**Hand-over after the visit: 1U rack cable management panel**

The customer fits out server rooms with 19-inch racks. Between patch panels and switches, loose cords hang on their plugs and cover the ports below. They want a one-unit panel that takes the cords' weight and leads them sideways to the rack's edge. Volume is 30,000 a year.

**Cords**
- 5 to 7 mm across, mostly 6 mm. Any one spot must take 24 of the 6 mm ones, with room to draw one out.
- A cord goes in or out anywhere along its length, still plugged in and without tools. A 6 mm cord should need no more than 20 N, even with a grippy jacket.
- Cords are held at least every 120 mm, and within 45 mm of the panel's ends, or they droop. They must not fall out by themselves.
- A full panel carries 40 N of cords. Snags happen: a 40 N tug, down or sideways, may bend something but must not crack it.

**Rack (IEC 60297 / EIA-310)**
- Panel at most 482.6 mm (+0/-0.4) by 43.65 mm, finish included.
- M6 screws, 465.1 ±1.6 mm apart across and 31.75 mm in height. The opening between the posts is 450 mm.
- The door leaves 80 mm in front of the posts.
- Everything in front stays within its own 44.45 mm unit.
- The panel must also blank its unit against cooling air.

**Other points**
- Indoors, up to 40 °C. Black. Any plastic part must be UL 94 V-0.
- Under 350 g, for the customer's courier packs.
- Fitted and removed from the front with a screwdriver, neighbours left in place. If one cord holder breaks, the site replaces that holder and keeps the panel.

**Our side**
We make rack accessories in sheet metal and plastics. There is room for two new production tools, and one person on one shift assembles the whole volume by hand.

The designer's answer:

The cords decide the front of this panel and the rack decides the back. I start with the cords.

**Getting a plugged-in cord through**

A closed ring is out, because the plug would have to be threaded through it. A slotted duct with a snap-on lid works, but the lid comes off for every change, and panel, duct and lid would need three tools where I have two. Hooks lanced from the steel face would need only one tool, but each leaves a hole in a face that must block air. So I choose separate plastic rings on a closed steel face, each split at the front so that a cord can be pressed through.

Holding the cords every 120 mm sets the count. The outer rings stand 410 mm apart, 36 mm from the panel's ends, and are still backed by the part of the panel that passes between the posts. Four rings would be 137 mm apart, which is too far. Five give a pitch of 102.5 mm.

Twenty-four 6 mm cords fill 24 × 28.3 = 679 mm². At half fill, so that one can still be drawn out, the window needs 1,360 mm². I make it 56.5 mm deep and 28 mm high at the base, narrowing to 23 mm: about 1,440 mm². With a 6.5 mm base and 6 mm tips, the ring stands out 69 mm. It is 40 mm high at the panel and 33 mm at the front: its underside rises 4.5 mm on the way and its top falls 2.4 mm.

The slit is 2 mm wide, at mid-height. A 6 mm cord then moves the lower tip about 1 mm and the upper one 3 mm. If only the upper arm could bend, it would move 4 mm, at a third more tip force and strain or worse.

The arms are cantilevers 10 mm wide. The lower one, which carries the cords, is 6.8 mm deep at the root and 6.2 mm at the nose; the upper one is 4.6 and 4.3 mm. Grooves in both sides leave 1.5 mm rims and a 3 mm web. At the roots they take 39% of the lower section and 24% of the upper, but only 12% and 3% of the bending stiffness. In unfilled PC-ABS (about 2,500 MPa), the lower arm's rate is 3 × 2,500 × 210 / 59³ = 7.7 N/mm with a rigid root, and nearer 5 once the base gives. The upper arm has 70 mm⁴ in place of 210, which makes 2.6 N/mm, and nearer 2.2. Each tip therefore presses with 6 to 8 N. Root strain in the upper arm is 8 × 56 / 34 / 2,500 = 0.5%, well inside the elastic range.

The lips matter as much as the arms. On square tips 2 mm apart, a 6 mm cord bears at 70° from the direction in which the arms open. A friction of 0.5 adds 27°, and the cord locks. I curve the lips to a 9 mm radius, so the slit flares to about 6.5 mm at the front and the angle starts at 34°. I estimate a push of 8 N, or up to 17 N with a grippy jacket.

Glass-filled nylon would be at least twice as stiff, which takes that 17 N past the limit, and it is more likely to crack when snagged. Unfilled PC-ABS in a V-0 grade is the better choice.

**A thin face that must not bow**

A flat 1.2 mm plate is the simplest panel. A 20 N push on the middle ring would bow it by 20 × 465³ / (48 × 210,000 × 6.3) = 32 mm if its ends are free to turn. Folding 12 mm flanges rearward at top and bottom raises the second moment to about 880 mm⁴, and the bow falls to about 0.3 mm. The flanges are 420 mm long and pass the 450 mm opening with 15 mm to spare at each end. The ears stay flat on the posts.

The sheet is DC01 steel. At 1.2 mm the panel weighs about 270 g. At 1.5 mm it would weigh nearly 340 g, and the rings would take the total past 350 g.

The bare panel is 482.4 × 43.4 mm, which leaves room for 60 to 80 microns of black powder coat on every face. The slots are 13 × 7 mm. Their middles are 463 mm apart, so the rack screws sit outward of centre; that leaves 3.2 mm of steel beyond each slot and still takes up the posts' scatter.

**Holding a ring so that it can be replaced**

One M3 × 10 screw goes through each base from the front into the panel. The sheet alone gives 2.4 turns of thread. A collar drawn 0.7 mm to the rear makes it 1.9 mm, or 3.8 turns. Two 3.4 mm pegs, 30 mm apart, stop the ring from turning. Their holes are 3.8 mm bare and about 3.65 mm coated, so the pegs have less play than the screw in its 3.4 mm hole, and they take the shear. Both pegs stand 1 mm to one side of the screw. A ring held upside down misses the holes by 2 mm, so the deep arm always ends up at the panel's lower edge. The panel itself fits the rack either way up, so an arrow on its left ear points to the top edge.

I drive the screw to 0.3 N·m. Its nylon locking patch takes about 0.05, so the clamp is 0.25 / (0.2 × 0.003) = 420 N. The 7 mm washer spreads that to 14 MPa on the plastic. Creep may halve the clamp. For 10 N of cords in mid-window, the screw has to hold 10 × 35 / 17.5 = 20 N. Liquid thread lock can crack PC-ABS, hence the dry patch.

**Two tools**

The panel comes off a progressive die. It pierces the holes, draws the collars, notches the corners, coins the arrow 0.3 mm deep and folds the flanges. Collars and burrs face the rear. The folds have a 1.2 mm inside radius and a relief at each end against tearing. Powder coating follows, with the threads masked.

The 150,000 rings a year come from a four-cavity mould that opens along the cords' direction and parts in the middle of the ring's width. The walls have 1° of draft each way. One slide forms the seat, pegs, screw hole and base pockets. Base and heels have grooves only 1 mm deep, because a sideways tug bends and twists them hardest; round pockets core them instead. The screws are bought with captive washers.

**Assembly**

The coated panel lies face up in a nest. Each ring drops in by its pegs, which let it in only one way up. An angle-head driver enters from the side of the window, clear of the lips, and drives the screw. One shift of about 1,700 hours leaves 3.4 minutes a panel, which I expect to be ample for five rings and five screws.

**Check against the brief**

- Panel size: met at nominal size, at most 482.56 × 43.56 mm coated, against 482.6 × 43.65. That leaves 0.04 and 0.09 mm for the scatter of cutting and folding; if the die can't hold that, the bare panel must be made smaller.
- Rack screws and opening: met. A screw sits at most 1.9 mm off its slot's middle, where 3 mm is free, and 420 mm of flange passes the 450.
- Depth: met, about 70 mm in front of the posts, where the door leaves 80.
- Spacing: met, 102.5 mm (limit 120), and 36 mm from the ends (limit 45).
- Capacity: met, 24 cords at 679 / 1,440 = 47% fill.
- Cords in and out without unplugging: met by the slit. The lips' inner edges are rounded only 0.8 mm and can lock a grippy jacket on the way out, so a finger lifts the upper arm 4 mm, which takes 9 to 10 N.
- Push of 20 N for a 6 mm cord: to be tested; estimate 8 to 17 N. The thickest cords with grippy jackets may need more.
- Cords stay in: met by the sums at room temperature, not yet shown at 40 °C. The worst case is all 10 N at the very front. Two equal arms of 3 N/mm would let the slit creep by 3.8 mm to 5.8 mm, and thin cords could slip out. Making both stiffer would cure that and make every cord harder to insert. So only the lower arm is stiffer, at 5 N/mm, and the upper one is softer, which keeps the push the same. The slit then creeps to 2 + 3.8 × 3 / 5 = 4.3 mm, which holds a 5 mm cord with 0.7 mm left for warmth.
- Weight of 40 N: met for strength. That is 8 N a ring; I size for 10 N because cords never spread evenly. At the very front it gives 10 × 53 / 68 = 8 MPa at the root, against a yield near 55.
- Within the unit: met at rest; under load the sums only just fit. The upper arm's falling top leaves 4.6 mm at the front for the 4 mm lift that frees a cord; with a fall of only 1.4 mm, the lift would go 0.3 mm over the line. Under load, the open channel twists by 1,400 × 465 / (8 × 79,000 × 37) = 0.028 rad, which lowers the middle ring's lip by 2 mm. With the bundle resting at the very front, that becomes 2 × 60 / 35 = 3.4 mm, and the lower arm creeps 3.8 × 3 / 5 = 2.3 mm more. The sum is 5.7 mm. The arm's rising underside leaves 6.7 mm; with a rise of only 1.4 mm it would leave 3.7 mm, and the ring would hang into the unit below. The last 1 mm has to cover up to 0.6 mm of play in the rack slots and peg holes, and the extra creep at 40 °C, which is to be tested.
- Snag of 40 N: to be tested. A downward tug at the very front gives 40 × 59 / 68 = 35 MPa, under yield. A sideways one on a single arm gives about 40 × 59 / 51 = 46 MPa, to which twist adds enough to pass yield. It also pulls on the screw with 40 × 69 / 5 = 550 N, more than its clamp, so the base may tilt. I expect an arm bent for good, not a cracked one; if one cracks, its root needs more section.
- Air: met, apart from the four 1.2 mm fold reliefs, about 4 mm² each.
- Black: met by the coat, the rings' plastic and the blackened screws. V-0: open until a PC-ABS grade is picked whose UL listing covers the rims, which are 1.5 mm or slightly less.
- 40 °C: to be tested, because warmth adds to the arms' creep. If the slit reaches 5 mm or a ring sags out of its unit, the lower arm must be made deeper.
- Mass: met, 315 g plus under 10 g of coat, against 350 g.
- Front service: met, once the cords are lifted out. Four rack screws free the panel. One screw frees a ring, with an angle-head driver or a plain No. 1 screwdriver, whose 4.5 mm blade goes through the slit like a cord and opens it by only 2.5 mm.
- Two tools: met. One-person assembly: to be tested.

design.py (build123d, millimetres) builds the pieces and their assembly, and ends with product, the parts list, where each made piece names the folder of its shop programs. Its other words: bodies: what moves as one, the first standing still; order: each copy with the way it comes from, and how far; show: about six seconds of the product at work; stands: false if it is held, hung or bolted down; mounted: what a wall, door or bench holds; limbs: a latch, tab or flap that bends as part of its piece; carries: the load of its use; yearly: how many are made in a year; spec: the ratings, loads, sizes and flows of such a product; tools: tool points with their payload.

FILE: design.py
from build123d import *

# Panel: IEC 60297 / EIA-310, 19 inch, 1U
PANEL_W = 482.4  # the coat brings it to the standard's 482.6, +0/-0.4
PANEL_H = 43.4  # the coat and the folds' scatter bring it to the standard's 43.65 at most
SHEET = 1.2
BEND_R = SHEET
EAR_R = 3
SLOT_L, SLOT_W = 13, 7
SLOT_SPAN, SLOT_RISE = 463, 31.75  # the slots take M6 rack screws 465.1 apart, off their middles
FLANGE_L = 420  # passes the 450 between the posts
FLANGE_D = 12
FOLD = BEND_R + SHEET
FLANGE_CUT = FLANGE_D - FOLD  # the ends are cut at 45 degrees
FLANGE_R = 1
RELIEF_W, RELIEF_D = 1.2, FOLD + 1.2  # keeps the ends of the folds from tearing
COLLAR_H = 0.7  # as high as the metal of the hole gives; the thread strips at five times the screw's clamp
PEG_HOLE = 3.8  # coated, it leaves the pegs less play than the screw has
ARROW, ARROW_D = 4, 0.3  # coined into the left ear, it points to the top edge
ARROW_X, ARROW_Z = -218, 17

# Rings
RINGS, RING_PITCH = 5, 102.5
RING_D, RING_H, RING_W = 69, 40, 10
LOWER_LEAN, UPPER_LEAN = 3.7, 2  # degrees toward the slit, outside: room for the lower arm to sag and the upper one to be lifted
WINDOW_LOWER_LEAN, WINDOW_UPPER_LEAN = 3, 1.7  # inside: each arm is deepest at its root
BASE, TIP = 6.5, 6
LOWER_ARM, UPPER_ARM = 7.3, 4.8  # depths at the base; the lower arm carries the cords
NOSE_R, HEEL_R, WINDOW_R, LIP_R = 3.5, 2, 3, 0.8
SLIT, LEAD_R = 2, 9  # the lips curve in to the slit, and lead in cords of up to 7.5 without wedging
RIM = 1.5
EDGE_R = 0.4  # where the cords run over the rims
WEB, WEB_R = 3, 0.3
GROOVE_END_R = 0.6  # the upper arm's groove is only 1.5 wide
BASE_GROOVE, HEEL = 1, 10  # the groove is shallow in the base and the heels, which bear the bending and twist of a tug
POCKET_D = 3.4  # cores the base and the heels
POCKET_ZS, POCKET_DEEP = (5.5, 11), 4.5  # in the back of the base
POCKET_Y, POCKET_UPPER_Z, POCKET_LOWER_Z = -4.4, 16.5, -16  # in the sides of the heels
DRAFT = 1
SEAT_H = 35  # flat that bears on the panel
SCREW_HOLE = 3.4
PAD_D = 7.6  # flat under the washer
PEG_D, PEG_SPAN = 3.4, 30
PEG_X = 1  # to one side of the screw, so that a ring goes in only one way up
PEG_L, PEG_LEAD = 1.6, 0.3
GATE_Y, GATE_D = -13, 2
OPEN, SHUT = 4.3, -2.1  # degrees: one arm lifted clear of a 6 mm cord, or pressed onto the other
CORD_LOAD = 10  # newtons on each ring

# Screw: ISO 7045 M3x10 with a captive washer to ISO 10644
# a dry nylon patch locks it; driven to 0.3 N m, it clamps with 420 N, 14 MPa under the washer
THREAD, THREAD_PITCH = 3, 0.5
SCREW_L = 10  # runs right through the collar
HEAD_D, HEAD_H, HEAD_R = 5.6, 2.4, 1.2
WASHER_D, WASHER_T = 7, 0.5
RECESS_L, RECESS_W, RECESS_D = 3, 0.7, 1.5

RING_XS = [(i - (RINGS - 1) / 2) * RING_PITCH for i in range(RINGS)]
MID = PANEL_H / 2


def make_panel():
    """Folded steel channel with two ears. The origin is the middle of the front face."""
    with BuildPart() as panel:
        # face and ears
        with BuildSketch(Plane.XZ):
            RectangleRounded(PANEL_W, PANEL_H, EAR_R)
            with GridLocations(0, PANEL_H, 1, 2):
                Rectangle(FLANGE_L, 2 * FOLD, mode=Mode.SUBTRACT)
            with GridLocations(FLANGE_L + RELIEF_W, PANEL_H, 2, 2):
                SlotOverall(2 * RELIEF_D, RELIEF_W, rotation=90, mode=Mode.SUBTRACT)
            with GridLocations(SLOT_SPAN, SLOT_RISE, 2, 2):
                SlotOverall(SLOT_L, SLOT_W, mode=Mode.SUBTRACT)
            with Locations([(x + PEG_X, side * PEG_SPAN / 2) for x in RING_XS for side in (1, -1)]):
                Circle(PEG_HOLE / 2, mode=Mode.SUBTRACT)
        extrude(amount=-SHEET)
        # folds
        with BuildSketch(Plane.YZ):
            with Locations((FOLD, MID - FOLD)):
                Circle(FOLD)
                Circle(BEND_R, mode=Mode.SUBTRACT)
                Rectangle(FOLD, FOLD, align=(Align.MAX, Align.MIN), mode=Mode.INTERSECT)
        fold = extrude(amount=FLANGE_L / 2, both=True)
        # flanges
        with BuildSketch(Plane.XY.offset(MID)) as plan:
            with Locations((0, FOLD)):
                Trapezoid(FLANGE_L, FLANGE_CUT, 45, align=(Align.CENTER, Align.MIN))
            fillet(plan.vertices().group_by(Axis.Y)[-1], FLANGE_R)
        flange = extrude(amount=-SHEET)
        mirror([fold, flange], Plane.XY)
        # collars, tapped M3
        with BuildSketch(Plane.XZ.offset(-SHEET)):
            with GridLocations(RING_PITCH, 0, RINGS, 1):
                Circle((THREAD + SHEET) / 2)
        extrude(amount=-COLLAR_H)
        with Locations(Plane.XZ), GridLocations(RING_PITCH, 0, RINGS, 1):
            Hole(THREAD / 2)
        # arrow to the top edge
        with BuildSketch(Plane.XZ):
            with Locations((ARROW_X, ARROW_Z)):
                Polygon((-ARROW / 2, 0), (ARROW / 2, 0), (0, ARROW))
        extrude(amount=-ARROW_D, mode=Mode.SUBTRACT)
    return panel.part


def drafted(outline, depth, radius):
    """An outline drawn along the mould's pull, with draft and a rounded far edge."""
    way = Vector(depth, 0, 0).normalized()
    with BuildPart() as body:
        extrude(outline, abs(depth), way)
        draft(body.faces().filter_by(Plane.YZ, reverse=True), Plane(outline.center(), z_dir=way), DRAFT)
        fillet(body.faces().sort_by(Axis((0, 0, 0), way))[-1].edges(), radius)
    return body.part


def make_ring():
    """Split ring: two arms of I section on a cored base. The origin is the middle of the face that seats on the panel."""
    with BuildSketch() as mouth:
        Rectangle(2 * (TIP + LIP_R), LEAD_R)
        with GridLocations(0, SLIT + 2 * LEAD_R, 1, 2):
            Circle(LEAD_R, mode=Mode.SUBTRACT)
    with BuildSketch(Plane.YZ) as loop:
        Trapezoid(RING_H, RING_D, 90 - LOWER_LEAN, 90 - UPPER_LEAN, rotation=90, align=(Align.CENTER, Align.MIN))
        fillet(loop.vertices().group_by(Axis.X)[0], NOSE_R)
        fillet(loop.vertices().group_by(Axis.X)[-1], HEEL_R)
        with Locations((-BASE, (LOWER_ARM - UPPER_ARM) / 2)):
            Trapezoid(RING_H - LOWER_ARM - UPPER_ARM, RING_D - BASE - TIP, 90 - WINDOW_LOWER_LEAN, 90 - WINDOW_UPPER_LEAN,
                      rotation=90, align=(Align.CENTER, Align.MIN), mode=Mode.SUBTRACT)
        fillet(loop.face().inner_wires()[0].vertices(), WINDOW_R)
        with Locations((TIP - RING_D, 0)):
            add(mouth.sketch, mode=Mode.SUBTRACT)
        fillet(loop.vertices().filter_by_position(Axis.Y, -TIP, TIP), LIP_R)
    with BuildSketch(Plane.YZ.offset(RING_W / 2)) as groove:
        add(loop.sketch_local)
        offset(amount=-RIM)
        fillet(groove.vertices().filter_by_position(Axis.Y, -TIP, TIP), GROOVE_END_R)
    with BuildSketch(Plane.YZ.offset(RING_W / 2)) as deep_groove:
        add(groove.sketch_local)
        Rectangle(2 * HEEL, RING_H, mode=Mode.SUBTRACT)
        fillet(deep_groove.vertices().group_by(Axis.X)[-1], GROOVE_END_R)
        with Locations((POCKET_Y, POCKET_UPPER_Z), (POCKET_Y, POCKET_LOWER_Z)):
            Circle(POCKET_D / 2)
    with BuildPart() as ring:
        # one side of the loop, drafted from the parting line
        add(drafted(loop.sketch.face(), RING_W / 2, EDGE_R))
        # flat seat, without draft
        with BuildSketch(Plane.XZ):
            Rectangle(RING_W / 2, SEAT_H, align=(Align.MIN, Align.CENTER))
        extrude(amount=RIM)
        # groove between the two rims: shallow all round, down to the web in the arms and the heels' pockets
        add(drafted(groove.sketch.face(), -BASE_GROOVE, WEB_R), mode=Mode.SUBTRACT)
        add([drafted(face, (WEB - RING_W) / 2, WEB_R) for face in deep_groove.sketch.faces()], mode=Mode.SUBTRACT)
        mirror(about=Plane.YZ)
        # pockets that core the base
        with BuildSketch(Plane.XZ):
            with Locations([(0, side * z) for z in POCKET_ZS for side in (1, -1)]):
                Circle(POCKET_D / 2)
        extrude(amount=POCKET_DEEP, taper=DRAFT, mode=Mode.SUBTRACT)
        # washer's pad and screw hole
        with BuildSketch(Plane.XZ.offset(BASE)):
            Circle(PAD_D / 2)
        extrude(amount=-RIM)
        with Locations(Plane.XZ.offset(BASE)):
            Hole(SCREW_HOLE / 2, BASE)
        # pegs against turning
        with BuildSketch(Plane.XZ):
            with Locations((PEG_X, PEG_SPAN / 2), (PEG_X, -PEG_SPAN / 2)):
                Circle(PEG_D / 2)
        extrude(amount=-PEG_L, taper=DRAFT)
        chamfer(ring.edges().group_by(Axis.Y)[-1], PEG_LEAD)
        # gate pip on the upper arm
        with BuildSketch(Plane.XY.offset(RING_H / 2)):
            with Locations((0, GATE_Y)):
                Circle(GATE_D / 2)
        extrude(amount=-RIM)
    return ring.part


def make_screw():
    """Pan head screw with a cross recess and its captive washer. The origin is under the head."""
    with BuildPart() as screw:
        Cylinder(HEAD_D / 2, HEAD_H, align=(Align.CENTER, Align.CENTER, Align.MIN))
        fillet(screw.edges().sort_by(Axis.Z)[-1], HEAD_R)
        Cylinder(WASHER_D / 2, WASHER_T, align=(Align.CENTER, Align.CENTER, Align.MAX))
        Cylinder(THREAD / 2, SCREW_L, align=(Align.CENTER, Align.CENTER, Align.MAX))
        chamfer(screw.edges().sort_by(Axis.Z)[0], THREAD_PITCH / 2)
        with BuildSketch(Plane.XY.offset(HEAD_H)):
            Rectangle(RECESS_L, RECESS_W)
            Rectangle(RECESS_W, RECESS_L)
        extrude(amount=-RECESS_D, mode=Mode.SUBTRACT)
    return screw.part


if __name__ == "__main__":
    panel, ring, screw = make_panel(), make_ring(), make_screw()
    assembly = Compound(children=[
        Location((0, 0, MID)) * panel,  # Panel-1
        *[Location((x, 0, MID)) * ring for x in RING_XS],  # Ring
        *[Location((x, -BASE - WASHER_T, MID), (90, 0, 0)) * screw for x in RING_XS],  # Ring screw
    ])

NUMBERS = range(1, RINGS + 1)
ARMS = {"upper": (1, UPPER_ARM), "lower": (-1, LOWER_ARM)}
product = {
    "name": "1U rack cable management panel",
    "yearly": 30000,
    "pieces": {
        "Panel": {"folder": "panel", "material": "steel DC01", "finish": "black paint",  # a powder coat
                  "threads": [{"male": False, "d": THREAD, "pitch": THREAD_PITCH, "from": [x, 0, 0], "to": [x, SHEET + COLLAR_H, 0]} for x in RING_XS]},
        "Ring": {"folder": "ring", "material": "PC-ABS V0", "finish": "black plastic"},  # unfilled and tough: a snagged arm gives way without cracking
        "Ring screw": {"bought": "pan head screw M3 x 10 with captive washer, ISO 10644, nylon locking patch",
                       "material": "mild steel", "finish": "blackened steel",
                       "threads": [{"male": True, "d": THREAD, "pitch": THREAD_PITCH, "from": [0, 0, -WASHER_T], "to": [0, 0, -SCREW_L]}]},
    },
    "bodies": {"frame": ["Panel-1"]},
    "limbs": [{"name": f"{arm} arm {n}", "of": f"Ring-{n}",
               "box": [[-RING_W, -RING_D - 1, min(0, side * RING_H)], [RING_W, -HEEL, max(0, side * RING_H)]],
               "at": [x, -HEEL, MID + side * (RING_H - depth) / 2], "axis": [-side, 0, 0], "range": [SHUT, OPEN]}
              for n, x in zip(NUMBERS, RING_XS) for arm, (side, depth) in ARMS.items()],
    "order": [
        {"put": ["Panel-1"]},
        {"put": [f"Ring-{n}" for n in NUMBERS], "from": [0, -1, 0], "travel": 10},
        # each screw comes in from the side of the window on the bit of an angle-head driver, which keeps clear of the lips
        {"put": [f"Ring screw-{n}" for n in NUMBERS], "path": [[0, -2 * SCREW_L, 0], [2 * RING_W, 0, 0]]},
    ],
    "show": [{"move": {f"{arm} arm {n}": angle for arm in ARMS}, "seconds": 0.6} for n in NUMBERS for angle in (OPEN, 0)],
    "carries": [{"on": [f"Ring-{n}" for n in NUMBERS], "newtons": CORD_LOAD * RINGS}],  # the cords lie on the lower arms only
    "stands": False,
    "mounted": ["Panel-1"],  # by its ears, with the rack's cage nuts and four M6 screws, whose toothed washers cut the coat to bond it
    "spec": {
        "size": [PANEL_W, RING_D + FLANGE_D, PANEL_H],
        "grams": 315,
        "mates": [["Panel-1", "rack 19 1U"]],
        "swap": {"pull": [0, -1, 0], "grip": "Ring-3", "tools": True},  # once the cords are lifted out and the rack screws undone
    },
}
